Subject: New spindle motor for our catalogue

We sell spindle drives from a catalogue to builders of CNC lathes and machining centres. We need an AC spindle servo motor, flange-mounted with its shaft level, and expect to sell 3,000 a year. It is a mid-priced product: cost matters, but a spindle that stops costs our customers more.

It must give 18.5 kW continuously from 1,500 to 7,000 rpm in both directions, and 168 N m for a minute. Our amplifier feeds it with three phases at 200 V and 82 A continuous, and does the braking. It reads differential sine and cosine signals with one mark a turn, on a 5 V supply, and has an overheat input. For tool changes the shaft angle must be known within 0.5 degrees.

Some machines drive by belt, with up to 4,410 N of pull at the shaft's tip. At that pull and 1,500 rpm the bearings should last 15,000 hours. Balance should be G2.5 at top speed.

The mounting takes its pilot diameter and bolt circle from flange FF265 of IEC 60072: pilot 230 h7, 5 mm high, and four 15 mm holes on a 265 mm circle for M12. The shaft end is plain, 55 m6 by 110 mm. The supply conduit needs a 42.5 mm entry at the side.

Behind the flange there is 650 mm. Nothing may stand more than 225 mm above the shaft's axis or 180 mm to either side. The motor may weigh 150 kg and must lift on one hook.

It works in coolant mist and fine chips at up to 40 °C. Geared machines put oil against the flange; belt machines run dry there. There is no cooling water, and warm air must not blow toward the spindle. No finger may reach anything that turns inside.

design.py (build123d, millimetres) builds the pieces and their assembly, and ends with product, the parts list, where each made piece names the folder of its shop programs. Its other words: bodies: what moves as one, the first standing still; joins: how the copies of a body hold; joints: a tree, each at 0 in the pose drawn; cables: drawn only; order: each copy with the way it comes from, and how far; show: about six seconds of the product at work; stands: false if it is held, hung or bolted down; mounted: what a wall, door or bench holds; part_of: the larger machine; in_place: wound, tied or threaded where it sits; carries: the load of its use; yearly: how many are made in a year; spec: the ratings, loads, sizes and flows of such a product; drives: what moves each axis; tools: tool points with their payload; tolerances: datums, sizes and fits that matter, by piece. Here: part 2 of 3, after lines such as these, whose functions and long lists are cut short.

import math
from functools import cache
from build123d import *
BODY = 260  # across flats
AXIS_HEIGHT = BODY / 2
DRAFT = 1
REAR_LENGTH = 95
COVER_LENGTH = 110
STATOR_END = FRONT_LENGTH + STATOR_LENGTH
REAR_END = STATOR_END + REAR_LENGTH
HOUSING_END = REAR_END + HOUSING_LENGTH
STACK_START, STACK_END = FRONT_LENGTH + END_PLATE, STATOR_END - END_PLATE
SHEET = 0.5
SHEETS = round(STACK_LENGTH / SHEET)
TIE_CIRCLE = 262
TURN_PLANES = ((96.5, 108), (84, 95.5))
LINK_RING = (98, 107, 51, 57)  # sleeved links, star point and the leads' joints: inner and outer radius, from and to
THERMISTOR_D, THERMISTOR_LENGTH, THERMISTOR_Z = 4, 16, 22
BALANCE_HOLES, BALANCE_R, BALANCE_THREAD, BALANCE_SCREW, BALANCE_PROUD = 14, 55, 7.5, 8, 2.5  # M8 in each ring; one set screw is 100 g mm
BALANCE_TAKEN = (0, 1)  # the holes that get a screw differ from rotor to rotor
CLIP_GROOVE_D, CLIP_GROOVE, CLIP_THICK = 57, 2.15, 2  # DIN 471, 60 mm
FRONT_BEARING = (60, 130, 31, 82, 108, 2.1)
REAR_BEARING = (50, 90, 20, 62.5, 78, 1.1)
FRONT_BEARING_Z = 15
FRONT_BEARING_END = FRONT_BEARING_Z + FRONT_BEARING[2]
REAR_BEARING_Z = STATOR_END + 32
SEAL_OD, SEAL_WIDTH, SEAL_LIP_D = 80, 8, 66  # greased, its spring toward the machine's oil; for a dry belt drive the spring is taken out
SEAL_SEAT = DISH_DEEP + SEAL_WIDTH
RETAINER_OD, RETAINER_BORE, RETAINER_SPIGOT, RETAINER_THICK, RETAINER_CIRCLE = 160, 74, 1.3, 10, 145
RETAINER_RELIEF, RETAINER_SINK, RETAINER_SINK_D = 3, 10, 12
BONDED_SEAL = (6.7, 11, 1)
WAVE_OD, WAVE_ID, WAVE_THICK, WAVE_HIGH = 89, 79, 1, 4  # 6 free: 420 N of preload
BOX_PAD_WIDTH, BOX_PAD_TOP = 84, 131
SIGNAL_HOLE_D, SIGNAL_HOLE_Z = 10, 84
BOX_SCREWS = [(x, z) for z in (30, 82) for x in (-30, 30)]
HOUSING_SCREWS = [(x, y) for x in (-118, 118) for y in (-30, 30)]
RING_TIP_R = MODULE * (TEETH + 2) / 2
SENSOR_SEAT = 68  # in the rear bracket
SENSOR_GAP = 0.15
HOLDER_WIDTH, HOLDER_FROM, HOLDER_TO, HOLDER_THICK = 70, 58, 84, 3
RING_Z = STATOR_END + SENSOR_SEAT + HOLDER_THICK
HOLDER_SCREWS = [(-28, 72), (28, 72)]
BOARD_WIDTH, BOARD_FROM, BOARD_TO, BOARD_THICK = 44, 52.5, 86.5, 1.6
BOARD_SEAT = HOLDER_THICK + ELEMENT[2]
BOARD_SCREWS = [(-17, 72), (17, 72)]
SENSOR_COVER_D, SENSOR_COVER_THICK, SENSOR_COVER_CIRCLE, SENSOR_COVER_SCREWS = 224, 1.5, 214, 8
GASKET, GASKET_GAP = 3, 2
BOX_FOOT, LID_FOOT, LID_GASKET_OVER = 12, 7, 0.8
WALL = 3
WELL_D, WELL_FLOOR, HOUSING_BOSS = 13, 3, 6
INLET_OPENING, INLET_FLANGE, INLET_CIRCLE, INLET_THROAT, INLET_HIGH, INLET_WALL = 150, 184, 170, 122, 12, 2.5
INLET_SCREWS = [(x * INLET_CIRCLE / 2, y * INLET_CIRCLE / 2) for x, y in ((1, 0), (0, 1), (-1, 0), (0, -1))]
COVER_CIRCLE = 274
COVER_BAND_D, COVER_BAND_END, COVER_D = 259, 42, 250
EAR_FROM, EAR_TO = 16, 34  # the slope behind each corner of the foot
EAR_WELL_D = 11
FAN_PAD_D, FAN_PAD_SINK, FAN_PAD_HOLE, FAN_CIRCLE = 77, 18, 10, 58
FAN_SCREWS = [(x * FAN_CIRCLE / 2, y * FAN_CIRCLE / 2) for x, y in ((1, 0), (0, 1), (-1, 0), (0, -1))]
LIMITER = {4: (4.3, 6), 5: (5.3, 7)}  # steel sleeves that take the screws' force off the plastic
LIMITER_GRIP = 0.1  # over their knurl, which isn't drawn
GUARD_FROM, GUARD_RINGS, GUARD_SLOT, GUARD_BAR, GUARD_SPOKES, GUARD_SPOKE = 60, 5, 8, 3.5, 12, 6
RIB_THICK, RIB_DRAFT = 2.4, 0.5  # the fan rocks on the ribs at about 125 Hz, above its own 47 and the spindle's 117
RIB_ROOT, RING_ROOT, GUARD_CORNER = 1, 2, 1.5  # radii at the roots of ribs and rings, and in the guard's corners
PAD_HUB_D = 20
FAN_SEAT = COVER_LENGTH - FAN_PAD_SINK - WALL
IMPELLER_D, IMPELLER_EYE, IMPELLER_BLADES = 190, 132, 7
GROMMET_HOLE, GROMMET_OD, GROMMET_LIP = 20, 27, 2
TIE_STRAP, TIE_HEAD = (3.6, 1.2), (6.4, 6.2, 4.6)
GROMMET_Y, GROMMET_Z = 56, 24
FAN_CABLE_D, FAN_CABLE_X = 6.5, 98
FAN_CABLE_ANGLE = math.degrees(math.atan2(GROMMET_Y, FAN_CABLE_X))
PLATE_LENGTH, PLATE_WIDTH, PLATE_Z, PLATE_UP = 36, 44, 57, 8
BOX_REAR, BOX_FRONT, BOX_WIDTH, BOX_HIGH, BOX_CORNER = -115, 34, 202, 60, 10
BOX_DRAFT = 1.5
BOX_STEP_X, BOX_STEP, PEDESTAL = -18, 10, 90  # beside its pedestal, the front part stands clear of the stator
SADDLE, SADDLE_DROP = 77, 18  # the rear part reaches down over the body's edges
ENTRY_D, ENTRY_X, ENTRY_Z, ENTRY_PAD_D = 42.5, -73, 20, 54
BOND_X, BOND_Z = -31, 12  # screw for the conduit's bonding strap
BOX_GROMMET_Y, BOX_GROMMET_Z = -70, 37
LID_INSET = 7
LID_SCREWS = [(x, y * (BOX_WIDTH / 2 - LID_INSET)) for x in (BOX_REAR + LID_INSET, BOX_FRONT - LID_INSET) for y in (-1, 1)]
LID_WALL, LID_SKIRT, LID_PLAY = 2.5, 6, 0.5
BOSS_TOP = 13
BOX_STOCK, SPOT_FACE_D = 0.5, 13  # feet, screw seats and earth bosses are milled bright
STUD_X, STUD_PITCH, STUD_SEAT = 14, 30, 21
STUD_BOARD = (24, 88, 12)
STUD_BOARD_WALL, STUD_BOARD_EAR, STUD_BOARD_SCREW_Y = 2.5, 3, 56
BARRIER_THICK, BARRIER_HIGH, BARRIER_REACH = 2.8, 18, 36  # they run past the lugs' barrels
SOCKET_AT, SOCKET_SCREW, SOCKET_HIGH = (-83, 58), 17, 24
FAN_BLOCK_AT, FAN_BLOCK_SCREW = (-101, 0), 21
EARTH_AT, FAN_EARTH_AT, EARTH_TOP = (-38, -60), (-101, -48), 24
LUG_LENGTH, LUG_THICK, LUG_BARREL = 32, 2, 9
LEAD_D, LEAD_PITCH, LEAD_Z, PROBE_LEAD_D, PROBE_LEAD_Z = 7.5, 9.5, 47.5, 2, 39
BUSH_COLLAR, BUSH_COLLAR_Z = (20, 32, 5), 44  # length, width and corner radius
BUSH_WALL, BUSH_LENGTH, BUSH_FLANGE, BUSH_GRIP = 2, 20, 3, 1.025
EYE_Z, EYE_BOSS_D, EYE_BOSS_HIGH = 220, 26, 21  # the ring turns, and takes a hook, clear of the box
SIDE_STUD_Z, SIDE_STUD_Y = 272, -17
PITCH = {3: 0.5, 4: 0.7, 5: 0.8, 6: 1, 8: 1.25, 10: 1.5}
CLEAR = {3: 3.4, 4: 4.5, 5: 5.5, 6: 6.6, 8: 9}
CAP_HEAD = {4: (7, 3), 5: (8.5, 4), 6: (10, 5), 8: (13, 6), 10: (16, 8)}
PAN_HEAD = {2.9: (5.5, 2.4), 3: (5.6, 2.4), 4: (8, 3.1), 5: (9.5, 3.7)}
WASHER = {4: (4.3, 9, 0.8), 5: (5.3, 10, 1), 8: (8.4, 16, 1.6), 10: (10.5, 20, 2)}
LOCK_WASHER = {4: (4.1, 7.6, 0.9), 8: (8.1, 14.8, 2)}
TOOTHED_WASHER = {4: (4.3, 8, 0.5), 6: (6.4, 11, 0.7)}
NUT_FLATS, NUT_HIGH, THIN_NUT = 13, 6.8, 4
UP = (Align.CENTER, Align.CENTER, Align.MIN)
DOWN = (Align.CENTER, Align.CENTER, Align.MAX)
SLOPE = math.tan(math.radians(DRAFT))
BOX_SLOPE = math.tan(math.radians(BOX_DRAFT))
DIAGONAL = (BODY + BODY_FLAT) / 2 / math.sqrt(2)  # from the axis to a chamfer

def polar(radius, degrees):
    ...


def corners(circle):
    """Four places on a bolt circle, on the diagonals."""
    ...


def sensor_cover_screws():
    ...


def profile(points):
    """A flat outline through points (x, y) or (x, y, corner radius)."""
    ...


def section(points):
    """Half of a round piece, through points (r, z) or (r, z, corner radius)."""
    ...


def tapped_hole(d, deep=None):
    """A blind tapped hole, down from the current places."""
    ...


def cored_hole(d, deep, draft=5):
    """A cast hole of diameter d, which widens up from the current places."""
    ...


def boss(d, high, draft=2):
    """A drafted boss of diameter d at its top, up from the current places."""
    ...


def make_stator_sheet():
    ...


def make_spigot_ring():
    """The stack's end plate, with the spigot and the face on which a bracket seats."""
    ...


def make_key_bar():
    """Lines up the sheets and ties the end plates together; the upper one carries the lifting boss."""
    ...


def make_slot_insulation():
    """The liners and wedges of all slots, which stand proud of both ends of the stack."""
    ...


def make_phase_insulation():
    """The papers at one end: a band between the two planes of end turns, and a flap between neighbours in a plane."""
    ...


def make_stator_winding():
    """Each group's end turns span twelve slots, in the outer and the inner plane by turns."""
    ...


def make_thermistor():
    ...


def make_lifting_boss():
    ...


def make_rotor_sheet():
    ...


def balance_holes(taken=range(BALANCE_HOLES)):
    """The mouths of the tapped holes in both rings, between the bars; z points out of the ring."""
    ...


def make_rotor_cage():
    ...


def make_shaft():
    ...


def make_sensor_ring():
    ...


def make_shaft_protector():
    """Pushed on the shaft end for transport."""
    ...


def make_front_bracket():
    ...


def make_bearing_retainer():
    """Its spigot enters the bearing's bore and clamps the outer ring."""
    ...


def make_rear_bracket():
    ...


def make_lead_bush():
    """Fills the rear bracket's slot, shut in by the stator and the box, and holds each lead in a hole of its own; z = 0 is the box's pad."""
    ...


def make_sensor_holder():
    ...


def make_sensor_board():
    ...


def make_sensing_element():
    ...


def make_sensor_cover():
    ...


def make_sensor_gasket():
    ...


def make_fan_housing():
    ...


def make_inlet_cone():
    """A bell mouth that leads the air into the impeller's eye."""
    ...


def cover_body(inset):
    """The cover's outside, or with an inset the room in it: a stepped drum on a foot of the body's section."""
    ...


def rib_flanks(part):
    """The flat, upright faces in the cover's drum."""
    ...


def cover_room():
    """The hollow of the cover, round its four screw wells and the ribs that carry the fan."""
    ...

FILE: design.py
@cache
def fan_cover_moulding():
    with BuildPart() as cover:
        add(cover_body(0))
        fillet(cover.edges().filter_by(GeomType.CIRCLE).filter_by_position(Axis.Z, EAR_TO - 1, EAR_TO), RIB_ROOT)  # where the foot meets the band
        with BuildSketch(Plane.XY.offset(FAN_SEAT + WALL)) as star:  # the guard's spokes run on across the sunk pad, to a hub
            with PolarLocations(0, GUARD_SPOKES // 2, 180 / GUARD_SPOKES, 180):
                Rectangle(FAN_PAD_D + 2 * WALL - 0.5, RIB_THICK)
            Circle(PAD_HUB_D / 2 + RIB_THICK)
            fillet(star.vertices().sort_by_distance((0, 0, 0))[:2 * GUARD_SPOKES], GUARD_CORNER)
        extrude(amount=FAN_PAD_SINK - 2, taper=RIB_DRAFT)
        with Locations((0, 0, FAN_SEAT + WALL)):
            cored_hole(PAD_HUB_D, FAN_PAD_SINK, RIB_DRAFT)
        floors = cover.faces().filter_by(Axis.Z).group_by(Axis.Z)[1]
        fillet((floors + rib_flanks(cover)).edges().filter_by(lambda edge: edge.is_interior), RIB_ROOT)
        add(cover_room(), mode=Mode.SUBTRACT)
        with Locations(*corners(COVER_CIRCLE)):
            Cylinder((LIMITER[5][1] - LIMITER_GRIP) / 2, WALL, align=UP, mode=Mode.SUBTRACT)
            with Locations((0, 0, WALL)):
                Cone(EAR_WELL_D / 2 - 0.2, EAR_WELL_D / 2 + 0.4, EAR_TO, align=UP, mode=Mode.SUBTRACT)
        with BuildSketch(Plane.XY.offset(COVER_LENGTH)) as guard:  # the finger guard
            for ring in reversed(range(GUARD_RINGS)):
                inner = GUARD_FROM + ring * (GUARD_SLOT + GUARD_BAR)
                Circle(inner + GUARD_SLOT)
                Circle(inner, mode=Mode.SUBTRACT)
            with PolarLocations(0, GUARD_SPOKES // 2, 180 / GUARD_SPOKES, 180):
                Rectangle(COVER_D, GUARD_SPOKE, mode=Mode.SUBTRACT)
            fillet(guard.vertices(), GUARD_CORNER)
        extrude(amount=-WALL, mode=Mode.SUBTRACT)
        with Locations((0, 0, FAN_SEAT)), Locations(*FAN_SCREWS):
            Cylinder((LIMITER[4][1] - LIMITER_GRIP) / 2, WALL, align=UP, mode=Mode.SUBTRACT)
    return cover.part


def make_fan_cover():
    with BuildPart() as cover:
        add(fan_cover_moulding())
        with Locations((0, 0, FAN_SEAT)):
            Cylinder(FAN_PAD_HOLE / 2, WALL, align=UP, mode=Mode.SUBTRACT)
    return cover.part


def make_fan_motor():
    """Flange and wound stator of the external-rotor fan; z runs forward from its seat."""
    with BuildPart() as motor:
        revolve(section([(0, 0), (37.5, 0), (37.5, 10), (30, 10), (30, 16), (40, 16, 3), (40, 50, 3), (6.03, 50), (6.03, 14), (0, 14)]), Axis.Z)
        with Locations(*FAN_SCREWS):
            Cylinder(4 / 2, 9.5, align=UP, mode=Mode.SUBTRACT)  # M4
    return motor.part


def make_fan_impeller():
    """The fan's rotor can with its backward-curved wheel: it turns right-handed about z, and the blades' tips trail."""
    rim, eye, plate, shroud, mouth = IMPELLER_D / 2, IMPELLER_EYE / 2, 20, 66, FAN_SEAT - INLET_HIGH + 3
    with BuildPart() as wheel:
        revolve(section([(0, 15), (6, 15), (6, 52), (41, 52), (41, 12), (46, 12), (46, plate), (rim, plate), (rim, plate + 2.5), (46, plate + 2.5), (46, 57, 6), (0, 57)]), Axis.Z)
        with BuildSketch(Plane.XY.offset(plate + 2.5)):
            with PolarLocations(0, IMPELLER_BLADES):
                SlotArc(ThreePointArc(polar(eye - 6, 0), polar(eye + 12, -22), polar(rim - 2, -40), mode=Mode.PRIVATE), 2.5)
        extrude(amount=shroud - plate - 2)
        revolve(section([(rim, shroud), (rim, shroud + 2.5), (eye + 2.5, shroud + 2.5, 9), (eye + 2.5, mouth), (eye, mouth), (eye, shroud, 11.5)]), Axis.Z)
    return wheel.part


# ---------------------------------------------------------------- terminal box


def box_rim(grow=0):
    with BuildSketch() as rim:
        with Locations(((BOX_REAR + BOX_FRONT) / 2, 0)):
            RectangleRounded(BOX_FRONT - BOX_REAR + 2 * grow, BOX_WIDTH + 2 * grow, BOX_CORNER + grow)
    return rim.sketch


def box_wall(z):
    """How far the walls have leant in from the rim at a height."""
    return (BOX_HIGH - z) * BOX_SLOPE


@cache
def box_body(inset):
    """The box's outside, or with an inset the room in it."""
    drop, knee, step_x = SADDLE_DROP - 1.5 * inset, SADDLE + inset * math.tan(math.pi / 8), BOX_STEP_X - inset
    with BuildPart() as body:
        extrude(Pos(0, 0, BOX_HIGH) * box_rim(-inset), BOX_HIGH + drop, dir=(0, 0, -1), taper=BOX_DRAFT)
        saddle = profile([(-knee - 30, inset - 30), (knee + 30, inset - 30), (knee, inset, 6), (-knee, inset, 6)])
        extrude(Plane.YZ * saddle, BOX_WIDTH, both=True, mode=Mode.SUBTRACT)
        step = profile([(step_x - 2, -30), (BOX_WIDTH, -30), (BOX_WIDTH, BOX_STEP + inset), (step_x + 1, BOX_STEP + inset, 3 + inset)])
        with BuildPart(mode=Mode.SUBTRACT):
            extrude(Plane.XZ * step, BOX_WIDTH, both=True)
            side = PEDESTAL / 2 - inset
            extrude(Plane.YZ * profile([(1 - side, -30), (side - 1, -30), (side + 1, 30), (-side - 1, 30)]), 2 * BOX_WIDTH, both=True, mode=Mode.SUBTRACT)
    return body.part


def box_bosses(stock=0):
    """Place, height and thread of each boss on the box's floor."""
    return [
        *[((STUD_X, side * STUD_BOARD_SCREW_Y), STUD_SEAT, 4) for side in (-1, 1)],
        *[((SOCKET_AT[0] + side * SOCKET_SCREW, SOCKET_AT[1]), BOSS_TOP, 3) for side in (-1, 1)],
        *[((FAN_BLOCK_AT[0], FAN_BLOCK_AT[1] + side * FAN_BLOCK_SCREW), BOSS_TOP, 3) for side in (-1, 1)],
        (FAN_EARTH_AT, EARTH_TOP + stock, 4),
        (EARTH_AT, EARTH_TOP + stock, 8),
    ]


@cache
def box_room():
    """The hollow of the box, round its bosses."""
    with BuildPart() as room:
        add(box_body(WALL))
        for (x, y), top, d in box_bosses(BOX_STOCK):
            with Locations((x, y, 0)):
                Cone(d + 0.2 + top * math.tan(math.radians(2)), d + 0.2, top, align=UP, mode=Mode.SUBTRACT)
        with Locations((*EARTH_AT, EARTH_TOP - 18)):
            Cone(2.3, 3.1, 18 + BOX_STOCK, align=UP)  # cored lead of the earth screw's hole
        for x, y in LID_SCREWS:
            with BuildSketch(Plane.XY.offset(-SADDLE_DROP)):
                with Locations((x + math.copysign(7, x), y + math.copysign(7, y))):
                    RectangleRounded(25, 25, 5.5)
            extrude(amount=BOX_HIGH + SADDLE_DROP, taper=DRAFT, mode=Mode.SUBTRACT)
        with BuildSketch(Plane.XY.offset(-SADDLE_DROP)):
            with Locations((BOND_X, -BOX_WIDTH / 2)):
                SlotOverall(33, 10.6, rotation=90)
        extrude(amount=SADDLE_DROP + BOND_Z + 5, taper=DRAFT, mode=Mode.SUBTRACT)
    return room.part


@cache
def terminal_box_casting():
    with BuildPart() as box:
        add(box_body(0))
        with Locations(Location((0, 3 - BOX_WIDTH / 2, 0), (90, 0, 0))):
            with Locations((ENTRY_X, ENTRY_Z)):
                boss(ENTRY_PAD_D, 4, 8)
            with Locations((BOND_X, BOND_Z)):
                boss(11, 4, 8)
        # four feet that seat it, and two pads that keep the stud board's holes blind
        with Locations(*[Location((-z, x, 0), (180, 0, 0)) for x, z in BOX_SCREWS]):
            boss(BOX_FOOT, GASKET_GAP + BOX_STOCK, 5)
        with Locations(*[Location((STUD_X, side * STUD_BOARD_SCREW_Y, BOX_STEP), (180, 0, 0)) for side in (-1, 1)]):
            boss(8, 4, 5)
        add(box_room(), mode=Mode.SUBTRACT)
        add(entry_core(), mode=Mode.SUBTRACT)
        for (x, y), d in box_floor_holes(CLEAR[6]):
            with Locations(Location((x, y, WALL), (180, 0, 0))):
                cored_hole(d, WALL + GASKET_GAP + BOX_STOCK)
        with BuildSketch(Plane.XY.offset(WALL)):
            add(profile(collar_points()))
        extrude(amount=-WALL, taper=-3, mode=Mode.SUBTRACT)
        with Locations(Location((BOND_X, 9.5 - BOX_WIDTH / 2, BOND_Z - 6), (180, 0, 0))):
            cored_hole(4.6, SADDLE_DROP + BOND_Z, 2)  # lightens the bonding screw's boss from below
    return box.part


def entry_core():
    with BuildPart() as core:
        with Locations(Location((ENTRY_X, 7 - BOX_WIDTH / 2, ENTRY_Z), (90, 0, 0))):
            Cone(ENTRY_D / 2 - 0.1, ENTRY_D / 2 + 0.5, 9, align=UP)
    return core.part


def make_terminal_box():
    with BuildPart() as box:
        add(terminal_box_casting())
        # the earth's way to the frame is milled bright: the two earth bosses, the screws' seats and the feet
        with Locations((*EARTH_AT, EARTH_TOP), (*FAN_EARTH_AT, EARTH_TOP)):
            Cylinder(9, BOX_STOCK, align=UP, mode=Mode.SUBTRACT)
        with Locations(*[(-z, x) for x, z in BOX_SCREWS]):
            with Locations((0, 0, WALL)):
                Cylinder(SPOT_FACE_D / 2, BOX_STOCK, align=DOWN, mode=Mode.SUBTRACT)
            with Locations((0, 0, -GASKET_GAP)):
                Cylinder(BOX_FOOT, BOX_STOCK, align=DOWN, mode=Mode.SUBTRACT)
        for (x, y), top, d in box_bosses():
            with Locations((x, y, top)):
                tapped_hole(d)
        with Locations((0, 0, BOX_HIGH)), Locations(*LID_SCREWS):
            tapped_hole(4)
        with Locations(Location((BOX_REAR, BOX_GROMMET_Y, BOX_GROMMET_Z), (0, 90, 0))):
            Cylinder(GROMMET_HOLE / 2, 6, align=UP, mode=Mode.SUBTRACT)
        with Locations(Location((BOND_X, -1 - BOX_WIDTH / 2, BOND_Z), (90, 0, 0))):
            tapped_hole(5)
    return box.part


def box_floor_holes(at_screws):
    return [((-SIGNAL_HOLE_Z, 0), SIGNAL_HOLE_D), *[((-z, x), at_screws) for x, z in BOX_SCREWS]]


def collar_points():
    """The opening for the lead bush's collar."""
    length, width, corner = BUSH_COLLAR
    return [(a * length / 2 - BUSH_COLLAR_Z, b * width / 2, corner) for a, b in ((-1, -1), (1, -1), (1, 1), (-1, 1))]


def box_gasket_points():
    rear, front, half = -REAR_LENGTH, 0, BOX_PAD_WIDTH / 2
    return [(rear, -half, 4), (front, -half, 4), (front, half, 4), (rear, half, 4)]


def make_box_gasket():
    with BuildPart() as gasket:
        extrude(profile(box_gasket_points()), GASKET)
        extrude(profile(collar_points()), GASKET, mode=Mode.SUBTRACT)
        for (x, y), d in box_floor_holes(BOX_FOOT):
            with Locations((x, y)):
                Cylinder(d / 2, GASKET, align=UP, mode=Mode.SUBTRACT)
    return gasket.part


def lid_gasket_points():
    """Its outline, and its opening, which steps round the four screws."""
    x0, x1, y, band, pad = BOX_REAR, BOX_FRONT, BOX_WIDTH / 2, 5, 2 * LID_INSET
    half = [(x0 + band, pad - y, 1), (x0 + pad, pad - y, 4), (x0 + pad, band - y, 1), (x1 - pad, band - y, 1), (x1 - pad, pad - y, 4), (x1 - band, pad - y, 1)]
    x0, x1, y, r = x0 - LID_GASKET_OVER, x1 + LID_GASKET_OVER, y + LID_GASKET_OVER, BOX_CORNER + LID_GASKET_OVER
    return [(x0, -y, r), (x1, -y, r), (x1, y, r), (x0, y, r)], half + [(a, -b, r) for a, b, r in reversed(half)]


def make_lid_gasket():
    outline, opening = lid_gasket_points()
    with BuildPart() as gasket:
        with BuildSketch():
            add(profile(outline))
            add(profile(opening), mode=Mode.SUBTRACT)
            with Locations(*LID_SCREWS):
                Circle(LID_FOOT / 2, mode=Mode.SUBTRACT)
        extrude(amount=GASKET)
    return gasket.part


@cache
def lid_room():
    with BuildPart() as room:
        extrude(Pos(0, 0, -LID_SKIRT) * box_rim(LID_PLAY + 1), LID_SKIRT, taper=4)
        fillet(room.faces().sort_by(Axis.Z)[-1].edges(), 1)
        with Locations(*LID_SCREWS):
            Cone(LID_FOOT / 2, LID_FOOT / 2 + 0.2, GASKET_GAP, align=DOWN, mode=Mode.SUBTRACT)
    return room.part


def make_box_lid():
    with BuildPart() as lid:
        extrude(Pos(0, 0, -LID_SKIRT) * box_rim(LID_PLAY + 1 + 2), LID_SKIRT + LID_WALL, taper=3)
        fillet(lid.faces().sort_by(Axis.Z)[-1].edges(), 2)
        add(lid_room(), mode=Mode.SUBTRACT)
        with Locations((0, 0, -GASKET_GAP)), Locations(*LID_SCREWS):
            cored_hole(CLEAR[4], GASKET_GAP + LID_WALL, 3)
    return lid.part


@cache
def stud_board_room():
    """The hollow under the stud board, with two ribs that hold each stud's head by its flats."""
    length, width, high = STUD_BOARD
    w = STUD_BOARD_WALL
    with BuildPart() as room:
        with BuildSketch():
            RectangleRounded(length - 2 * w, width - 2 * w, 2)
        extrude(amount=high - w, taper=DRAFT)
        with BuildSketch(Plane.XY.offset(high - w)):
            with GridLocations(0, STUD_PITCH, 1, 3), GridLocations(0, NUT_FLATS + 0.2 + w, 1, 2):
                Rectangle(length, w)
        extrude(amount=-5, taper=DRAFT, mode=Mode.SUBTRACT)
    return room.part


def make_stud_board():
    length, width, high = STUD_BOARD
    with BuildPart() as board:
        with BuildSketch():
            RectangleRounded(length, width, 4)
        extrude(amount=high, taper=DRAFT)
        with BuildSketch():
            SlotCenterToCenter(2 * STUD_BOARD_SCREW_Y, 16, rotation=90)
        extrude(amount=STUD_BOARD_EAR, taper=DRAFT)
        with BuildSketch():
            with Locations(((length / 2 - 1 - BARRIER_REACH) / 2, 0)), GridLocations(0, STUD_PITCH, 1, 2):
                SlotOverall(length / 2 - 1 + BARRIER_REACH, BARRIER_THICK)
        extrude(amount=high + BARRIER_HIGH, taper=DRAFT)
        add(stud_board_room(), mode=Mode.SUBTRACT)
        with GridLocations(0, STUD_PITCH, 1, 3):
            Cylinder(8.4 / 2, high, align=UP, mode=Mode.SUBTRACT)
        with GridLocations(0, 2 * STUD_BOARD_SCREW_Y, 1, 2):
            Cylinder(CLEAR[4] / 2, STUD_BOARD_EAR, align=UP, mode=Mode.SUBTRACT)
    return board.part


def make_cable_lug(hole=8.4, palm=16, thick=LUG_THICK, barrel=LUG_BARREL, length=LUG_LENGTH):
    """A crimp lug whose barrel points along -x."""
    with BuildPart() as lug:
        with BuildSketch():
            Circle(palm / 2)
            Rectangle(length / 2, barrel * 0.8, align=(Align.MAX, Align.CENTER))
            Circle(hole / 2, mode=Mode.SUBTRACT)
        extrude(amount=thick)
        with Locations(Location((-length, 0, barrel / 2), (0, 90, 0))):
            Cylinder(barrel / 2, length * 0.6, align=UP)
            Cylinder(barrel / 2 - thick / 3, length * 0.45, align=UP, mode=Mode.SUBTRACT)
    return lug.part


def make_signal_socket():
    with BuildPart() as socket:
        Box(22, 24, SOCKET_HIGH, align=UP)
        with BuildSketch():
            SlotCenterToCenter(2 * SOCKET_SCREW, 9)
            with GridLocations(2 * SOCKET_SCREW, 0, 2, 1):
                Circle(CLEAR[3] / 2, mode=Mode.SUBTRACT)
        extrude(amount=2.5)
        # the keyed mouth, and twelve pins
        extrude(Pos(0, 0, SOCKET_HIGH) * profile([(-9, -10), (9, -10), (9, 6), (5, 10), (-9, 10)]), -12, mode=Mode.SUBTRACT)
        with Locations((0, 0, SOCKET_HIGH - 12)), GridLocations(4, 5, 4, 3):
            Cylinder(0.8, 8, align=UP)
    return socket.part


def make_fan_terminals():
    with BuildPart() as block:
        Box(16, 30, 18, align=UP)
        with BuildSketch():
            SlotCenterToCenter(2 * FAN_BLOCK_SCREW, 9, rotation=90)
            with GridLocations(0, 2 * FAN_BLOCK_SCREW, 1, 2):
                Circle(CLEAR[3] / 2, mode=Mode.SUBTRACT)
        extrude(amount=2.5)
        with Locations((0, 0, 18)), GridLocations(8, 9, 2, 3):
            Cylinder(1.6, 9, align=DOWN, mode=Mode.SUBTRACT)  # spring clamps
    return block.part


# ---------------------------------------------------------------- standard parts


def ball_track(size, play=0):
    """The ring that the balls sweep."""
    bore, outside, width, *_ = size
    with BuildSketch(Plane.XZ) as ball:
        with Locations(((bore + outside) / 4, width / 2)):
            Circle(0.158 * (outside - bore) + play)
    return ball.sketch


def make_inner_ring(size):
    bore, _, width, shoulder, _, edge = size
    with BuildPart() as ring:
        revolve(section([(bore / 2, 0, edge), (shoulder / 2, 0), (shoulder / 2, width), (bore / 2, width, edge)]), Axis.Z)
        revolve(ball_track(size, 0.03), Axis.Z, mode=Mode.SUBTRACT)
    return ring.part


def make_outer_ring(size):
    """With the balls and the two shields, which lie below its faces."""
    _, outside, width, inner, shoulder, edge = size
    a, b, c = inner / 2 + 0.3, shoulder / 2, outside / 2
    with BuildPart() as ring:
        revolve(section([(a, 1), (b, 1), (b, 0), (c, 0, edge), (c, width, edge), (b, width), (b, width - 1), (a, width - 1)]), Axis.Z)
        revolve(ball_track(size), Axis.Z)
    return ring.part


def make_oil_seal():
    r, w = FRONT_BEARING[0] / 2, SEAL_WIDTH
    h = SEAL_OD / 2 - r
    case = [(0.93, 0), (1, 0.1), (1, 0.9), (0.93, 1), (0.76, 1), (0.72, 0.95), (0.72, 0.28)]
    lip = [(0.3, 0.28), (0.25, 0.42), (0.3, 0.56), (0.36, 0.8), (0.3, 0.95), (0.23, 0.95), (0, 0.72), (0.2, 0.28), (0.22, 0)]
    with BuildPart() as seal:
        revolve(section([(r + a * h, b * w) for a, b in case] + [(r + a * w, b * w) for a, b in lip]), Axis.Z)
    return seal.part


def make_circlip():
    inner = CLIP_GROOVE_D / 2
    with BuildPart() as clip:
        with BuildSketch():
            with Locations((0, 1.2)):
                Circle(inner + 4.6)
            with Locations((0, -inner + 3)):
                RectangleRounded(20, 10.4, 2, align=(Align.CENTER, Align.MAX))
            Circle(inner, mode=Mode.SUBTRACT)
            Rectangle(6, 2 * inner, align=(Align.CENTER, Align.MAX), mode=Mode.SUBTRACT)
            with Locations((-6.5, -inner - 3.6), (6.5, -inner - 3.6)):
                Circle(1.25, mode=Mode.SUBTRACT)
        extrude(amount=CLIP_THICK)
    return clip.part


def make_wave_spring():
    wave = (WAVE_HIGH - WAVE_THICK) / 2
    edges = [Edge.make_spline([(*polar(d / 2, a), wave + wave * math.cos(math.radians(4 * a))) for a in range(0, 360, 9)], periodic=True) for d in (WAVE_ID, WAVE_OD)]
    with BuildPart() as spring:
        extrude(Face.make_surface_from_curves(*edges), WAVE_THICK, dir=(0, 0, 1))
    return spring.part


def make_grommet():
    with BuildPart() as grommet:
        with Locations((0, 0, GROMMET_LIP / 2), (0, 0, -WALL - GROMMET_LIP / 2)):
            Cylinder(GROMMET_OD / 2, GROMMET_LIP)
        fillet(grommet.edges().filter_by(GeomType.CIRCLE), 0.4 * GROMMET_LIP)
        Cylinder(GROMMET_HOLE / 2, WALL, align=DOWN)
        Cylinder(FAN_CABLE_D / 2, 20, mode=Mode.SUBTRACT)
    return grommet.part


def make_signal_bush():
    r = SIGNAL_HOLE_D * BUSH_GRIP / 2
    with BuildPart() as bush:
        Cylinder(r, BUSH_LENGTH, align=DOWN)
        Cylinder(r + BUSH_FLANGE, GROMMET_LIP, align=UP)
        Cylinder(r - BUSH_WALL, 3 * BUSH_LENGTH, mode=Mode.SUBTRACT)
        fillet(bush.faces().sort_by(Axis.Z)[-1].edges(), 1)
    return bush.part


def make_cable_tie():
    """Drawn tight round the fan's cable behind a grommet, it takes a pull from outside."""
    r, (width, thick), (length, across, high) = FAN_CABLE_D / 2, TIE_STRAP, TIE_HEAD
    with BuildPart() as tie:
        Cylinder(r + thick, width)
        with Locations((r + high / 2, 0)):
            Box(high, length, across)
        Cylinder(r, across, mode=Mode.SUBTRACT)
    return tie.part


def make_set_screw(d, length):
    with BuildPart() as screw:
        revolve(section([*shank(d, length), (0, 0)]), Axis.Z)
        with BuildSketch():
            RegularPolygon(d / 4, 6, major_radius=False)
        extrude(amount=-d / 2, mode=Mode.SUBTRACT)
    return screw.part


def make_toothed_washer(bore, outside, thick):
    """As pressed flat."""
    with BuildPart() as washer:
        add(make_washer(bore, outside, thick))
        with PolarLocations(outside / 2, 12):
            Box((outside - bore) / 2, 0.4, thick, align=UP, mode=Mode.SUBTRACT)
    return washer.part


def make_lock_washer(bore, outside, thick):
    """As pressed flat."""
    with BuildPart() as washer:
        add(make_washer(bore, outside, thick))
        Box(outside, 0.4, thick, align=(Align.MIN, Align.CENTER, Align.MIN), mode=Mode.SUBTRACT)
    return washer.part


def make_eye_bolt():
    with BuildPart() as bolt:
        revolve(section([(0, -17), (4.1, -17), (5, -16.1), (5, 0), (12.5, 0), (12.5, 3.6), (3, 8), (0, 8)]), Axis.Z)
        with Locations(Location((0, 0, 22.6), (90, 0, 0))):
            Torus(17.5, 5)
    return bolt.part


def make_weld_stud():
    with BuildPart() as stud:
        revolve(section([(0, 0), (4.5, 0), (4.5, 0.75), (4.25, 1), (3.6, 1), (3.6, 2), (4, 2), (4, 11.25), (3.25, 12), (0, 12)]), Axis.Z)
    return stud.part


def make_rating_plate():
    with BuildPart() as plate:
        with BuildSketch():
            RectangleRounded(PLATE_LENGTH, PLATE_WIDTH, 2)
        extrude(amount=0.3)
    return plate.part


def shank(d, length):
    return [(0, -length), (d / 2 - 0.5, -length), (d / 2, 0.5 - length), (d / 2, 0)]


@cache
def make_cap_screw(d, length):
    head, key = CAP_HEAD[d]
    with BuildPart() as screw:
        revolve(section([*shank(d, length), (head / 2, 0), (head / 2, 0.9 * d), (head / 2 - 0.1 * d, d), (0, d)]), Axis.Z)
        with BuildSketch(Plane.XY.offset(d)):
            RegularPolygon(key / 2, 6, major_radius=False)
        extrude(amount=-0.55 * d, mode=Mode.SUBTRACT)
    return screw.part


@cache
def make_pan_screw(d, length):
    head, high = PAN_HEAD[d]
    with BuildPart() as screw:
        revolve(section([*shank(d, length), (head / 2, 0), (head / 2, high, high / 2), (0, high)]), Axis.Z)
        with Locations((0, 0, high)), PolarLocations(0, 2, angular_range=180):
            Box(head / 2, d / 5, high / 2, align=DOWN, mode=Mode.SUBTRACT)
    return screw.part


def make_terminal_stud():
    with BuildPart() as bolt:
        with BuildSketch():
            RegularPolygon(NUT_FLATS / 2, 6, major_radius=False)
        extrude(amount=5.3)
        revolve(section([*shank(8, 25), (0, 0)]), Axis.Z)
    return bolt.part


@cache
def make_nut(high=NUT_HIGH):
    with BuildPart() as nut:
        with BuildSketch():
            RegularPolygon(NUT_FLATS / 2, 6, major_radius=False)
        extrude(amount=high)
        revolve(section([(4, 0), (6.4, 0), (7.7, 0.9), (7.7, high - 0.9), (6.4, high), (4, high)]), Axis.Z, mode=Mode.INTERSECT)
    return nut.part


@cache
def make_washer(bore, outside, thick):
    with BuildPart() as washer:
        Cylinder(outside / 2, thick, align=UP)
        Cylinder(bore / 2, thick, align=UP, mode=Mode.SUBTRACT)
    return washer.part


# ---------------------------------------------------------------- places

MOTOR = Plane(origin=(0, 0, AXIS_HEIGHT), x_dir=(0, -1, 0), z_dir=(-1, 0, 0)).location
BOX = Pos(-STATOR_END, 0, AXIS_HEIGHT + BOX_PAD_TOP + GASKET_GAP)
FORWARD, UPWARD, OUTWARD = Rot(0, 180, 0), Rot(-90, 0, 0), Rot(0, 90, 0)
SQUEEZE = (GASKET - GASKET_GAP) / 2
SENSOR_Z = STATOR_END + SENSOR_SEAT
THERMISTOR_R = TURN_PLANES[0][1] + THERMISTOR_D / 2
STUD_TOP = STUD_SEAT + STUD_BOARD[2]
LUG_SEAT = STUD_TOP + THIN_NUT  # lugs are clamped between two nuts, back to back: the motor's barrel down, the supply's on it, barrel up
BOX_SCREW_SEAT = WALL - BOX_STOCK
LID_TOP = BOX_HIGH + GASKET_GAP + LID_WALL
LOCK_SEAT = LUG_SEAT + LUG_THICK + WASHER[8][2]
TIE_INSET = WALL + GROMMET_LIP + TIE_HEAD[1] / 2 + 0.6
FAN_TIE_Z = HOUSING_END - WALL + TIE_INSET
STUDS = [(STUD_X, k * STUD_PITCH) for k in (-1, 0, 1)]
STUD_BOARD_SCREWS, SOCKET_SCREWS, FAN_BLOCK_SCREWS = ([place for place, _, _ in box_bosses()[k:k + 2]] for k in (0, 2, 4))


def at(z, x=0, y=0):
    """A place z behind the flange's face."""
    return MOTOR * Pos(x, y, z)


def in_box(x, y, z):
    return BOX * Pos(x, y, z)


if __name__ == "__main__":
    stator_sheet, rotor_sheet, spigot_ring, grommet = make_stator_sheet(), make_rotor_sheet(), make_spigot_ring(), make_grommet()
    stud, lug, nut = make_terminal_stud(), make_cable_lug(), make_nut()
    washer = {d: make_washer(*size) for d, size in WASHER.items()}
    lock, tie = {d: make_lock_washer(*size) for d, size in LOCK_WASHER.items()}, make_cable_tie()
    toothed, limiter = {d: make_toothed_washer(*size) for d, size in TOOTHED_WASHER.items()}, make_washer(*LIMITER[4], WALL)
    key_bar, paper, set_screw = make_key_bar(), make_phase_insulation(), make_set_screw(8, BALANCE_SCREW)
    fan_place = at(HOUSING_END + FAN_SEAT) * FORWARD
    side = at(SIDE_STUD_Z, BODY / 2, SIDE_STUD_Y) * OUTWARD
    bond = in_box(BOND_X, -1 - BOX_WIDTH / 2, BOND_Z) * Rot(90, 0, 0)
    assembly = Compound(children=[
        at(0) * make_front_bracket(),  # Front bracket-1
        at(SEAL_SEAT) * FORWARD * make_oil_seal(),  # Oil seal-1
        at(FRONT_BEARING_Z) * make_outer_ring(FRONT_BEARING),  # Front bearing outer ring-1
        at(FRONT_BEARING_Z) * make_inner_ring(FRONT_BEARING),  # Front bearing inner ring-1
        at(FRONT_BEARING_Z - CLIP_THICK) * make_circlip(),  # Circlip-1
        at(FRONT_BEARING_END) * make_bearing_retainer(),  # Bearing retainer-1
        *[at(RETAINER_SINK, x, y) * FORWARD * make_washer(*BONDED_SEAL) for x, y in corners(RETAINER_CIRCLE)],  # Retainer screw seal
        *[at(RETAINER_SINK - BONDED_SEAL[2], x, y) * FORWARD * make_cap_screw(6, 45) for x, y in corners(RETAINER_CIRCLE)],  # Retainer screw
        at(0) * make_shaft(),  # Shaft-1
        at(-1) * FORWARD * Rot(0, 0, -40) * make_shaft_protector(),  # Shaft protector-1
        *[at(STACK_START + k * SHEET) * rotor_sheet for k in range(SHEETS)],  # Rotor lamination
        at(STACK_START) * make_rotor_cage(),  # Rotor cage-1
        *[at(STACK_START) * place * Pos(0, 0, BALANCE_PROUD) * set_screw for place in balance_holes(BALANCE_TAKEN)],  # Balance screw
        *[at(STACK_START + k * SHEET) * stator_sheet for k in range(SHEETS)],  # Stator lamination
        *[place * spigot_ring for place in (at(STACK_START) * FORWARD, at(STACK_END))],  # Spigot ring
        *[at(STACK_START) * Rot(0, 0, turn) * Pos(0, BODY / 2) * key_bar for turn in (0, 180)],  # Key bar
        at(STACK_START) * make_slot_insulation(),  # Slot insulation-1
        at(STACK_START) * make_stator_winding(),  # Stator winding-1
        *[place * paper for place in (at(STACK_START) * Rot(180, 0, 0), at(STACK_END))],  # Phase insulation
        at(STATOR_END + THERMISTOR_Z, 0, THERMISTOR_R) * make_thermistor(),  # Thermistor-1
        at(EYE_Z, 0, BODY / 2) * UPWARD * make_lifting_boss(),  # Lifting boss-1
        at(EYE_Z, 0, BODY / 2 + EYE_BOSS_HIGH) * UPWARD * make_eye_bolt(),  # Eye bolt-1
        side * make_weld_stud(),  # Frame earth stud-1
        side * washer[10],  # Frame earth spacer-1
        side * Pos(0, 0, 2) * make_washer(8.4, 24, 2),  # Frame earth washer-1
        side * Pos(0, 0, 4) * nut,  # Frame earth nut-1
        at(STATOR_END) * make_rear_bracket(),  # Rear bracket-1
        at(REAR_BEARING_Z) * make_outer_ring(REAR_BEARING),  # Rear bearing outer ring-1
        at(REAR_BEARING_Z) * make_inner_ring(REAR_BEARING),  # Rear bearing inner ring-1
        at(REAR_BEARING_Z + REAR_BEARING[2]) * make_wave_spring(),  # Wave spring-1
        *[at(REAR_END, x, y) * make_cap_screw(10, 330) for x, y in corners(TIE_CIRCLE)],  # Tie bolt
        at(RING_Z) * make_sensor_ring(),  # Sensor ring-1
        at(SENSOR_Z) * make_sensor_holder(),  # Sensor holder-1
        at(SENSOR_Z + HOLDER_THICK, 0, RING_TIP_R + SENSOR_GAP) * make_sensing_element(),  # Sensing element-1
        at(SENSOR_Z + BOARD_SEAT) * make_sensor_board(),  # Sensor board-1
        *[at(SENSOR_Z + BOARD_SEAT + BOARD_THICK, x, y) * make_pan_screw(2.9, 9.5) for x, y in BOARD_SCREWS],  # Board screw
        *[at(SENSOR_Z + HOLDER_THICK, x, y) * washer[4] for x, y in HOLDER_SCREWS],  # Holder washer
        *[at(SENSOR_Z + HOLDER_THICK + WASHER[4][2], x, y) * make_pan_screw(4, 12) for x, y in HOLDER_SCREWS],  # Holder screw
        at(REAR_END + SQUEEZE - GASKET) * make_sensor_gasket(),  # Sensor gasket-1
        at(REAR_END) * make_sensor_cover(),  # Sensor cover-1
        *[at(REAR_END + SENSOR_COVER_THICK, x, y) * make_pan_screw(4, 10) for x, y in sensor_cover_screws()],  # Sensor cover screw
        at(REAR_END) * make_fan_housing(),  # Fan housing-1

        *[at(REAR_END + WELL_FLOOR, x, y) * make_cap_screw(5, 12) for x, y in HOUSING_SCREWS],  # Housing screw
        at(REAR_END + GROMMET_Z, BODY / 2 - GROMMET_Z * SLOPE, GROMMET_Y) * Rot(0, 90 - DRAFT, 0) * grommet,  # Grommet-1
        at(REAR_END + PLATE_Z) * Rot(0, 0, 45) * Pos(DIAGONAL - PLATE_Z * SLOPE, PLATE_UP, 0) * Rot(0, 90 - DRAFT, 0) * make_rating_plate(),  # Rating plate-1
        at(HOUSING_END) * make_inlet_cone(),  # Inlet cone-1
        *[at(HOUSING_END, x, y) * make_washer(*LIMITER[4], INLET_WALL) for x, y in INLET_SCREWS],  # Cone sleeve
        *[at(HOUSING_END + INLET_WALL, x, y) * make_pan_screw(4, 10) for x, y in INLET_SCREWS],  # Cone screw
        at(HOUSING_END) * make_fan_cover(),  # Fan cover-1
        *[at(HOUSING_END, x, y) * make_washer(*LIMITER[5], WALL) for x, y in corners(COVER_CIRCLE)],  # Cover sleeve
        *[at(HOUSING_END + FAN_SEAT, x, y) * limiter for x, y in FAN_SCREWS],  # Fan sleeve
        *[at(HOUSING_END + WALL, x, y) * washer[5] for x, y in corners(COVER_CIRCLE)],  # Cover washer
        *[at(HOUSING_END + WALL + WASHER[5][2], x, y) * make_cap_screw(5, 12) for x, y in corners(COVER_CIRCLE)],  # Cover screw
        fan_place * make_fan_motor(),  # Fan motor-1
        fan_place * make_fan_impeller(),  # Fan impeller-1
        *[at(HOUSING_END + FAN_SEAT + WALL, x, y) * washer[4] for x, y in FAN_SCREWS],  # Fan washer
        *[at(HOUSING_END + FAN_SEAT + WALL + WASHER[4][2], x, y) * make_pan_screw(4, 10) for x, y in FAN_SCREWS],  # Fan screw
        in_box(0, 0, SQUEEZE - GASKET) * make_box_gasket(),  # Box gasket-1
        BOX * make_terminal_box(),  # Terminal box-1
        *[in_box(-z, x, BOX_SCREW_SEAT) * toothed[6] for x, z in BOX_SCREWS],  # Box washer
        *[in_box(-z, x, BOX_SCREW_SEAT + TOOTHED_WASHER[6][2]) * make_cap_screw(6, 16) for x, z in BOX_SCREWS],  # Box screw
        in_box(BOX_REAR + box_wall(BOX_GROMMET_Z), BOX_GROMMET_Y, BOX_GROMMET_Z) * Rot(0, -90 - BOX_DRAFT, 0) * grommet,  # Grommet-2
        at(HOUSING_END, FAN_CABLE_X, GROMMET_Y) * grommet,  # Grommet-3
        in_box(0, 0, -GASKET_GAP) * make_lead_bush(),  # Lead bush-1
        in_box(-SIGNAL_HOLE_Z, 0, WALL) * make_signal_bush(),  # Signal bush-1
        at(FAN_TIE_Z, FAN_CABLE_X, GROMMET_Y) * tie,  # Cable tie-1
        in_box(BOX_REAR + box_wall(BOX_GROMMET_Z) + TIE_INSET, BOX_GROMMET_Y, BOX_GROMMET_Z) * Rot(0, -90, 0) * tie,  # Cable tie-2
        bond * washer[5],  # Bonding washer-1
        bond * Pos(0, 0, WASHER[5][2]) * make_pan_screw(5, 10),  # Bonding screw-1
        in_box(STUD_X, 0, STUD_SEAT) * make_stud_board(),  # Stud board-1
        *[in_box(x, y, STUD_SEAT + STUD_BOARD_EAR) * make_pan_screw(4, 10) for x, y in STUD_BOARD_SCREWS],  # Stud board screw
        *[in_box(x, y, STUD_TOP - STUD_BOARD_WALL) * Rot(180, 0, 0) * stud for x, y in STUDS],  # Terminal stud
        *[in_box(x, y, STUD_TOP) * make_nut(THIN_NUT) for x, y in STUDS],  # Stud nut
        *[in_box(x, y, LUG_SEAT + LUG_THICK) * Rot(180, 0, 0) * lug for x, y in STUDS],  # Cable lug
        *[in_box(x, y, LUG_SEAT + LUG_THICK) * washer[8] for x, y in STUDS],  # Terminal washer
        *[in_box(x, y, LOCK_SEAT) * lock[8] for x, y in STUDS],  # Terminal lock washer
        *[in_box(x, y, LOCK_SEAT + LOCK_WASHER[8][2]) * nut for x, y in STUDS],  # Terminal nut
        in_box(*EARTH_AT, EARTH_TOP) * washer[8],  # Earth washer-1
        in_box(*EARTH_AT, EARTH_TOP + WASHER[8][2]) * lock[8],  # Earth lock washer-1
        in_box(*EARTH_AT, EARTH_TOP + WASHER[8][2] + LOCK_WASHER[8][2]) * make_cap_screw(8, 16),  # Earth screw-1
        in_box(*FAN_EARTH_AT, EARTH_TOP) * Rot(0, 0, 180) * make_cable_lug(4.3, 8, 0.8, 3.4, 14),  # Fan earth lug-1
        in_box(*FAN_EARTH_AT, EARTH_TOP + 0.8) * lock[4],  # Fan earth lock washer-1
        in_box(*FAN_EARTH_AT, EARTH_TOP + 0.8 + LOCK_WASHER[4][2]) * make_pan_screw(4, 8),  # Fan earth screw-1
        in_box(*SOCKET_AT, BOSS_TOP) * make_signal_socket(),  # Signal socket-1
        in_box(*FAN_BLOCK_AT, BOSS_TOP) * make_fan_terminals(),  # Fan terminals-1
        *[in_box(x, y, BOSS_TOP + 2.5) * make_pan_screw(3, 8) for x, y in SOCKET_SCREWS + FAN_BLOCK_SCREWS],  # Connector screw
        in_box(0, 0, BOX_HIGH - SQUEEZE) * make_lid_gasket(),  # Lid gasket-1
        in_box(0, 0, BOX_HIGH + GASKET_GAP) * make_box_lid(),  # Box lid-1
        *[in_box(x, y, LID_TOP) * toothed[4] for x, y in LID_SCREWS],  # Lid washer
        *[in_box(x, y, LID_TOP + TOOTHED_WASHER[4][2]) * make_pan_screw(4, 12) for x, y in LID_SCREWS],  # Lid screw
    ])


# ---------------------------------------------------------------- cables


def copies(name, count):
    return [f"{name}-{k + 1}" for k in range(count)]


def way(place, points, radius):
    """A cable's course through corner points, bent to a radius at each: where it passes, and its heading there."""
    points = [Vector(p) for p in points]
    stations = [(points[0], (points[1] - points[0]).normalized())]
    for before, corner, after in zip(points, points[1:], points[2:]):
        a, b = (corner - before).normalized(), (after - corner).normalized()
        if a == b:  # a point on a straight run
            stations.append((corner, a))
            continue
        half = math.radians(a.get_angle(b)) / 2
        lead, middle = radius * math.tan(half), corner + (b - a).normalized() * (radius / math.cos(half) - radius)
        stations += [(corner - a * lead, a), (middle, (a + b).normalized()), (corner + b * lead, b)]
    stations.append((points[-1], (points[-1] - points[-2]).normalized()))
    frame = Plane(place)
    world = lambda v: frame.from_local_coords(v)
    return [["frame", list(world(p)), list(world(p + heading) - world(p))] for p, heading in stations]


def cable(d, finish, place, points, radius=None):
    return {"d": d, "finish": finish, "through": way(place, points, radius or 3.2 * d)}


def to_box(x, y, z):
    """A point by the axis, as the terminal box has it."""
    return STATOR_END - z, -x, y - BOX_PAD_TOP - GASKET_GAP


def phase_lead(stud, y):
    """From the winding's ring of links, up through the bush, and over into its lug's lane."""
    high = LUG_SEAT + LUG_THICK - LUG_BARREL / 2
    root = math.sqrt(LINK_RING[1] ** 2 - y**2) - BOX_PAD_TOP - GASKET_GAP
    lean = [(-LEAD_Z, y, WALL + LEAD_D)] if y else []
    return cable(LEAD_D, "black silicone", BOX, [(-LEAD_Z, y, root), *lean, (-LEAD_Z, stud[1], high), (stud[0] + 12 - LUG_LENGTH, stud[1], high)], 3 * LEAD_D)


FAN_CABLE_Z = HOUSING_END + FAN_SEAT - 6
FAN_CABLE_IN = (BOX_REAR + 16, BOX_GROMMET_Y, BOX_GROMMET_Z)
FAN_CABLE_OUT = BODY / 2 + 24
PLUG = (0, BOARD_TO, SENSOR_Z + BOARD_SEAT + BOARD_THICK + 2)
PROBE = to_box(0, THERMISTOR_R, STATOR_END + THERMISTOR_Z + THERMISTOR_LENGTH / 2)
SOCKET_SIDE = SOCKET_AT[1] - 12
FAN_BLOCK_TOP = BOSS_TOP + 18

fan_cable = cable(FAN_CABLE_D, "black rubber", BOX, [
    to_box(*polar(37.5, FAN_CABLE_ANGLE), FAN_CABLE_Z),
    to_box(FAN_CABLE_X, GROMMET_Y, FAN_CABLE_Z),
    to_box(FAN_CABLE_X, GROMMET_Y, FAN_TIE_Z),
    to_box(FAN_CABLE_X, GROMMET_Y, REAR_END + GROMMET_Z),
    to_box(FAN_CABLE_OUT, GROMMET_Y, REAR_END + GROMMET_Z),
    (BOX_REAR - 12, 14 - FAN_CABLE_OUT, BOX_GROMMET_Z - 14),
    (BOX_REAR - 20, BOX_GROMMET_Y, BOX_GROMMET_Z),
    FAN_CABLE_IN], 20)
fan_cores = [cable(1.6, colour, BOX, [FAN_CABLE_IN, (FAN_BLOCK_AT[0] + 12, BOX_GROMMET_Y, BOX_GROMMET_Z), (FAN_BLOCK_AT[0] - 4, BOX_GROMMET_Y + 24, BOX_GROMMET_Z + 8 + 2 * k),
                                      (FAN_BLOCK_AT[0] - 4, FAN_BLOCK_AT[1] + 9 * k, BOX_GROMMET_Z + 8 + 2 * k), (FAN_BLOCK_AT[0] - 4, FAN_BLOCK_AT[1] + 9 * k, FAN_BLOCK_TOP - 8)])
             for k, colour in ((-1, "red plastic"), (0, "white plastic"), (1, "blue plastic"))]
fan_earth = cable(1.6, "green plastic", BOX, [FAN_CABLE_IN, (FAN_EARTH_AT[0] + 24, BOX_GROMMET_Y, BOX_GROMMET_Z), (FAN_EARTH_AT[0] + 24, FAN_EARTH_AT[1], EARTH_TOP + 1.7), (FAN_EARTH_AT[0] + 9, FAN_EARTH_AT[1], EARTH_TOP + 1.7)])
phase_leads = [phase_lead(stud, k * LEAD_PITCH) for stud, k in zip(STUDS, (-1, 0, 1))]
sensor_lead = cable(4, "grey plastic", BOX, [to_box(*PLUG), (to_box(*PLUG)[0], 0, BOSS_TOP + 8), (SOCKET_AT[0], SOCKET_SIDE, BOSS_TOP + 8)])
thermistor_lead = cable(PROBE_LEAD_D, "white silicone", BOX, [PROBE, (-PROBE_LEAD_Z, 0, PROBE[2]), (-PROBE_LEAD_Z, 0, BOSS_TOP), (-PROBE_LEAD_Z + 3, 24, BOSS_TOP),
                                                              (SOCKET_AT[0] + 18, SOCKET_SIDE - 12, BOSS_TOP + 8), (SOCKET_AT[0] + 7, SOCKET_SIDE, BOSS_TOP + 8)])


# ---------------------------------------------------------------- product


def made(folder, material, finish, **more):
    return {"folder": folder, "material": material, "finish": finish, **more}


def bought(name, material, finish, grams, **more):
    return {"bought": name, "material": material, "finish": finish, "grams": grams, **more}


def standard(name, finish="zinc steel", **more):
    return {"bought": name, "finish": finish, **more}


def thread(male, d, start, end):
    return {"male": male, "d": d, "pitch": PITCH[d], "from": start, "to": end}


def fit(d, z, size):
    """The band of a round face, about its size as drawn."""
    return {"at": [d / 2, 0, z], "size": size}


def put(names, heading, travel):
    return {"put": [names] if isinstance(names, str) else names, "from": heading, "travel": travel}


BLACK = "#1c1c1e paint"  # Munsell N2.5
FROM_FRONT, FROM_REAR, FROM_ABOVE, FROM_BELOW, FROM_SIDE = [1, 0, 0], [-1, 0, 0], [0, 0, 1], [0, 0, -1], [0, -1, 0]
FRONT_BEARING_NAME = "deep groove ball bearing 6312-2Z P5 C3, 60 x 130 x 31, polyamide cage, high-speed grease"
REAR_BEARING_NAME = "deep groove ball bearing 6210-2Z P5 C3, 50 x 90 x 20, polyamide cage, high-speed grease"
FAN_NAME = "external-rotor fan motor with 190 mm impeller, three-phase 200 V 56 W 0.24 A, 2800 rpm, with thermal protector"
LOCK_WASHER_NAME = "spring lock washer M8, DIN 127 B, 8.1 x 14.8 x 2"
STATOR_SHEETS, ROTOR_SHEETS = copies("Stator lamination", SHEETS), copies("Rotor lamination", SHEETS)
BALANCE_SCREWS = copies("Balance screw", 2 * len(BALANCE_TAKEN))


def sheet_at(z):
    return STATOR_SHEETS[int((z - STACK_START) / SHEET)]


product = {
    "name": "AC spindle servo motor, 18.5 kW, flange-mounted",
    "yearly": 3000,
    "pieces": {
        "Front bracket": made("front_bracket", "cast iron", BLACK),
        "Rear bracket": made("rear_bracket", "cast iron", BLACK),
        "Stator lamination": made("stator_lamination", "electrical steel M400-50A", BLACK),
        "Rotor lamination": made("rotor_lamination", "electrical steel M400-50A", "grey steel"),
        "Rotor cage": made("rotor_cage", "aluminium A356", "aluminium"),
        "Shaft": made("shaft", "steel C45", "bright steel"),
        "Spigot ring": made("spigot_ring", "mild steel S235", BLACK),
        "Key bar": made("key_bar", "mild steel S235", BLACK),
        "Lifting boss": made("lifting_boss", "mild steel S235", BLACK),
        "Bearing retainer": made("bearing_retainer", "steel C45", "blackened steel"),
        "Sensor ring": made("sensor_ring", "steel C45", "bright steel"),
        "Sensor holder": made("sensor_holder", "PBT-GF30", "black plastic"),
        "Sensor board": made("sensor_board", "FR4", "green"),
        "Sensor cover": made("sensor_cover", "steel DC01", "zinc steel"),
        "Sensor gasket": made("sensor_gasket", "foam", "black rubber"),
        "Fan housing": made("fan_housing", "aluminium A380", BLACK),
        "Inlet cone": made("inlet_cone", "PC-ABS V0", "black plastic"),
        "Fan cover": made("fan_cover", "PC-ABS V0", "#d81e32 plastic"),
        "Terminal box": made("terminal_box", "aluminium A380", BLACK),
        "Box lid": made("box_lid", "aluminium A380", BLACK),
        "Box gasket": made("box_gasket", "foam", "black rubber"),
        "Lid gasket": made("lid_gasket", "foam", "black rubber"),
        "Stud board": made("stud_board", "PBT-GF30 V0", "#7a2620 plastic"),
        "Lead bush": made("lead_bush", "silicone", "grey rubber"),
        "Shaft protector": made("shaft_protector", "rubber NBR", "#1f35a8 plastic"),
        "Stator winding": bought("enamelled copper wire 1.0 mm, class H, wound in place, laced and varnished: three phases, 200 V 82 A", "copper", "copper", 10500),
        "Slot insulation": bought("aramid paper 0.3 mm, class H: slot liners, wedges and cuffs", "aramid paper", "#e6dcb4 plastic", 130, flexible=True),
        "Phase insulation": bought("aramid paper 0.4 mm, class H: phase separators for one end", "aramid paper", "#e6dcb4 plastic", 10, flexible=True),
        "Thermistor": bought("NTC winding thermistor 30 kOhm, bead and lead in double class H sleeving, 2.5 kV", "glass", "white plastic", 2),
        "Balance screw": standard("ISO4026 M8x8", "blackened steel"),
        "Front bearing outer ring": bought(FRONT_BEARING_NAME, "bearing steel 100Cr6", "bright steel", 1200),
        "Front bearing inner ring": bought(FRONT_BEARING_NAME, "bearing steel 100Cr6", "bright steel", 520),
        "Rear bearing outer ring": bought(REAR_BEARING_NAME, "bearing steel 100Cr6", "bright steel", 310),
        "Rear bearing inner ring": bought(REAR_BEARING_NAME, "bearing steel 100Cr6", "bright steel", 150),
        "Oil seal": bought("rotary shaft seal 60 x 80 x 8, type A, fkm", "rubber FKM", "black rubber", 40),
        "Circlip": bought("shaft circlip DIN 471 60 x 2, groove 57 x 2.15", "spring steel", "blackened spring steel", 13),
        "Wave spring": bought("wave spring washer for bearing 6210, 89 x 79 x 1, 6 free, 420 N", "spring steel", "bright steel", 10, flexible=True),
        "Sensing element": bought("magnetoresistive tooth sensor, module 0.4, two tracks: sine, cosine and index bridges with bias magnet, 5 V", "epoxy", "black plastic", 1),
        "Fan motor": bought(FAN_NAME, "aluminium", "aluminium", 850, threads=[thread(False, 4, [x, y, 0], [x, y, 9.5]) for x, y in FAN_SCREWS]),
        "Fan impeller": bought(FAN_NAME, "PA6-GF30", "black plastic", 650),
        "Grommet": bought("rubber grommet for a 20 mm hole, 20 x 6.5, 3 mm panel", "rubber", "grey rubber", 4, flexible=True),
        "Signal bush": bought("flanged silicone cable bush for a 10 mm hole, 20 long", "silicone", "grey rubber", 1.5, flexible=True),
        "Cable tie": bought("cable tie 3.6 x 140, nylon, 180 N", "pa66", "natural white nylon", 0.3, flexible=True),
        "Cover sleeve": bought("knurled compression limiter M5, 5.3 x 7 x 3", "steel", "zinc steel", 0.4),
        "Fan sleeve": bought("knurled compression limiter M4, 4.3 x 6 x 3", "steel", "zinc steel", 0.3),
        "Cone sleeve": bought("knurled compression limiter M4, 4.3 x 6 x 2.5", "steel", "zinc steel", 0.3),
        "Box washer": bought("serrated lock washer M6, DIN 6798 A, 6.4 x 11 x 0.7", "spring steel", "zinc steel", 0.4),
        "Lid washer": bought("serrated lock washer M4, DIN 6798 A, 4.3 x 8 x 0.5", "spring steel", "zinc steel", 0.14),
        "Retainer screw seal": bought("bonded seal M6, 6.7 x 11 x 1, nitrile, 400 bar", "steel", "zinc steel", 0.4),
        "Rating plate": bought("self-adhesive aluminium foil plate 36 x 44", "aluminium", "#20283a paint", 1),
        "Eye bolt": bought("eye bolt DIN580 M10, 230 kg, steel C15E", "forged steel C15E", "blackened steel", 93, threads=[thread(True, 10, [0, 0, -17], [0, 0, 0])]),
        "Frame earth stud": bought("weld stud M8 x 12, ISO 13918 PT, steel 4.8", "mild steel S235", "bright steel", 4, threads=[thread(True, 8, [0, 0, 2], [0, 0, 12])]),
        "Frame earth spacer": standard("ISO7089 M10"),
        "Frame earth washer": bought("large washer ISO7093 M8, 24 x 2, zinc steel", "steel", "zinc steel", 6),
        "Frame earth nut": standard("ISO4032 M8"),
        "Cable lug": bought("tubular crimp cable lug 16 mm2, M8, 100 A", "copper, tinned", "tin", 9),
        "Fan earth lug": bought("crimp ring terminal M4, 0.5-1.5 mm2", "copper, tinned", "tin", 0.5),
        "Signal socket": bought("keyed signal connector, 12 pins, flange mount, 50 V 3 A", "PA6", "white plastic", 14),
        "Fan terminals": bought("spring-clamp terminal block, 3 poles, 2.5 mm2, 450 V, 16 A", "PA6", "light grey plastic", 12),
        "Terminal stud": standard("ISO4017 M8x25", "brass", material="brass"),
        "Stud nut": standard("ISO4035 M8", "brass", material="brass"),
        "Terminal nut": standard("ISO4032 M8", "brass", material="brass"),
        "Terminal washer": standard("ISO7089 M8", "brass", material="brass"),
        "Terminal lock washer": bought(LOCK_WASHER_NAME, "spring steel", "zinc steel", 1.6),
        "Earth washer": standard("ISO7089 M8"),
        "Earth lock washer": bought(LOCK_WASHER_NAME, "spring steel", "zinc steel", 1.6),
        "Earth screw": standard("ISO4762 M8x16"),
        "Fan earth lock washer": bought("spring lock washer M4, DIN 127 B, 4.1 x 7.6 x 0.9", "spring steel", "zinc steel", 0.2),
        "Fan earth screw": standard("ISO7045 M4x8"),
        "Bonding washer": standard("ISO7089 M5"),
        "Bonding screw": standard("ISO7045 M5x10"),
        "Tie bolt": bought("socket-head tie bolt M10 x 330, class 8.8", "steel", "blackened steel", 214, threads=[thread(True, 10, [0, 0, -330], [0, 0, -290])]),
        "Retainer screw": standard("ISO4762 M6x45", "blackened steel"),
        "Board screw": standard("TAPPING 2.9x9.5"),
        "Holder washer": standard("ISO7089 M4"),
        "Holder screw": standard("ISO7045 M4x12"),
        "Sensor cover screw": standard("ISO7045 M4x10"),
        "Housing screw": standard("ISO4762 M5x12", "blackened steel"),
        "Cone screw": standard("ISO7045 M4x10"),
        "Cover washer": standard("ISO7089 M5", "blackened steel"),
        "Cover screw": standard("ISO4762 M5x12", "blackened steel"),
        "Fan washer": standard("ISO7089 M4"),
        "Fan screw": standard("ISO7045 M4x10"),
        "Box screw": standard("ISO4762 M6x16"),
        "Stud board screw": standard("ISO7045 M4x10"),
        "Connector screw": standard("ISO7045 M3x8"),
        "Lid screw": standard("ISO7045 M4x12", "blackened steel"),
    },
    # The protector is listed with the rotor that it sits on, but never runs with it
    "bodies": {
        "frame": ["Front bracket-1"],
        "rotor": ["Shaft-1", "Rotor cage-1", *ROTOR_SHEETS, *BALANCE_SCREWS, "Front bearing inner ring-1", "Rear bearing inner ring-1", "Circlip-1", "Sensor ring-1", "Shaft protector-1"],
        "fan": ["Fan impeller-1"],
    },
    "joins": [
        *[[a, b, "weld"] for a, b in zip(STATOR_SHEETS, STATOR_SHEETS[1:])],  # four TIG seams along the stack's chamfers, not drawn
        ["Spigot ring-1", STATOR_SHEETS[0], "weld"],
        ["Spigot ring-2", STATOR_SHEETS[-1], "weld"],
        *[[bar, ring, "weld"] for bar in copies("Key bar", 2) for ring in copies("Spigot ring", 2)],
        ["Lifting boss-1", "Key bar-1", "weld"],  # a 5 mm fillet all round; the dovetail hands the lift to the sheets
        ["Frame earth stud-1", sheet_at(SIDE_STUD_Z), "weld"],  # on all 18 sheets under it
        ["Stator winding-1", "Slot insulation-1", "glue"],  # impregnating varnish, here and in the next three
        ["Slot insulation-1", STATOR_SHEETS[0], "glue"],  # to every sheet
        *[[paper, "Stator winding-1", "glue"] for paper in copies("Phase insulation", 2)],
        ["Thermistor-1", "Stator winding-1", "glue"],
        *[["Rotor cage-1", sheet, "overmould"] for sheet in ROTOR_SHEETS],
        *[["Shaft-1", sheet, "press"] for sheet in ROTOR_SHEETS],  # the cast core is heated and shrunk on in one, as are the bearings and the sensor ring
        ["Shaft-1", "Front bearing inner ring-1", "press"],
        ["Shaft-1", "Rear bearing inner ring-1", "press"],
        ["Shaft-1", "Sensor ring-1", "press"],
        ["Shaft-1", "Shaft protector-1", "press"],
        ["Shaft-1", "Circlip-1", "snap"],
        ["Oil seal-1", "Front bracket-1", "press"],
        *[[sleeve, "Fan cover-1", "press"] for sleeve in copies("Cover sleeve", 4) + copies("Fan sleeve", 4)],
        *[[sleeve, "Inlet cone-1", "press"] for sleeve in copies("Cone sleeve", 4)],
        ["Sensing element-1", "Sensor board-1", "solder"],
        ["Grommet-1", "Fan housing-1", "snap"],
        ["Grommet-2", "Terminal box-1", "snap"],
        ["Grommet-3", "Fan housing-1", "snap"],
        ["Signal bush-1", "Rear bracket-1", "press"],
        ["Rating plate-1", "Fan housing-1", "glue"],
    ],
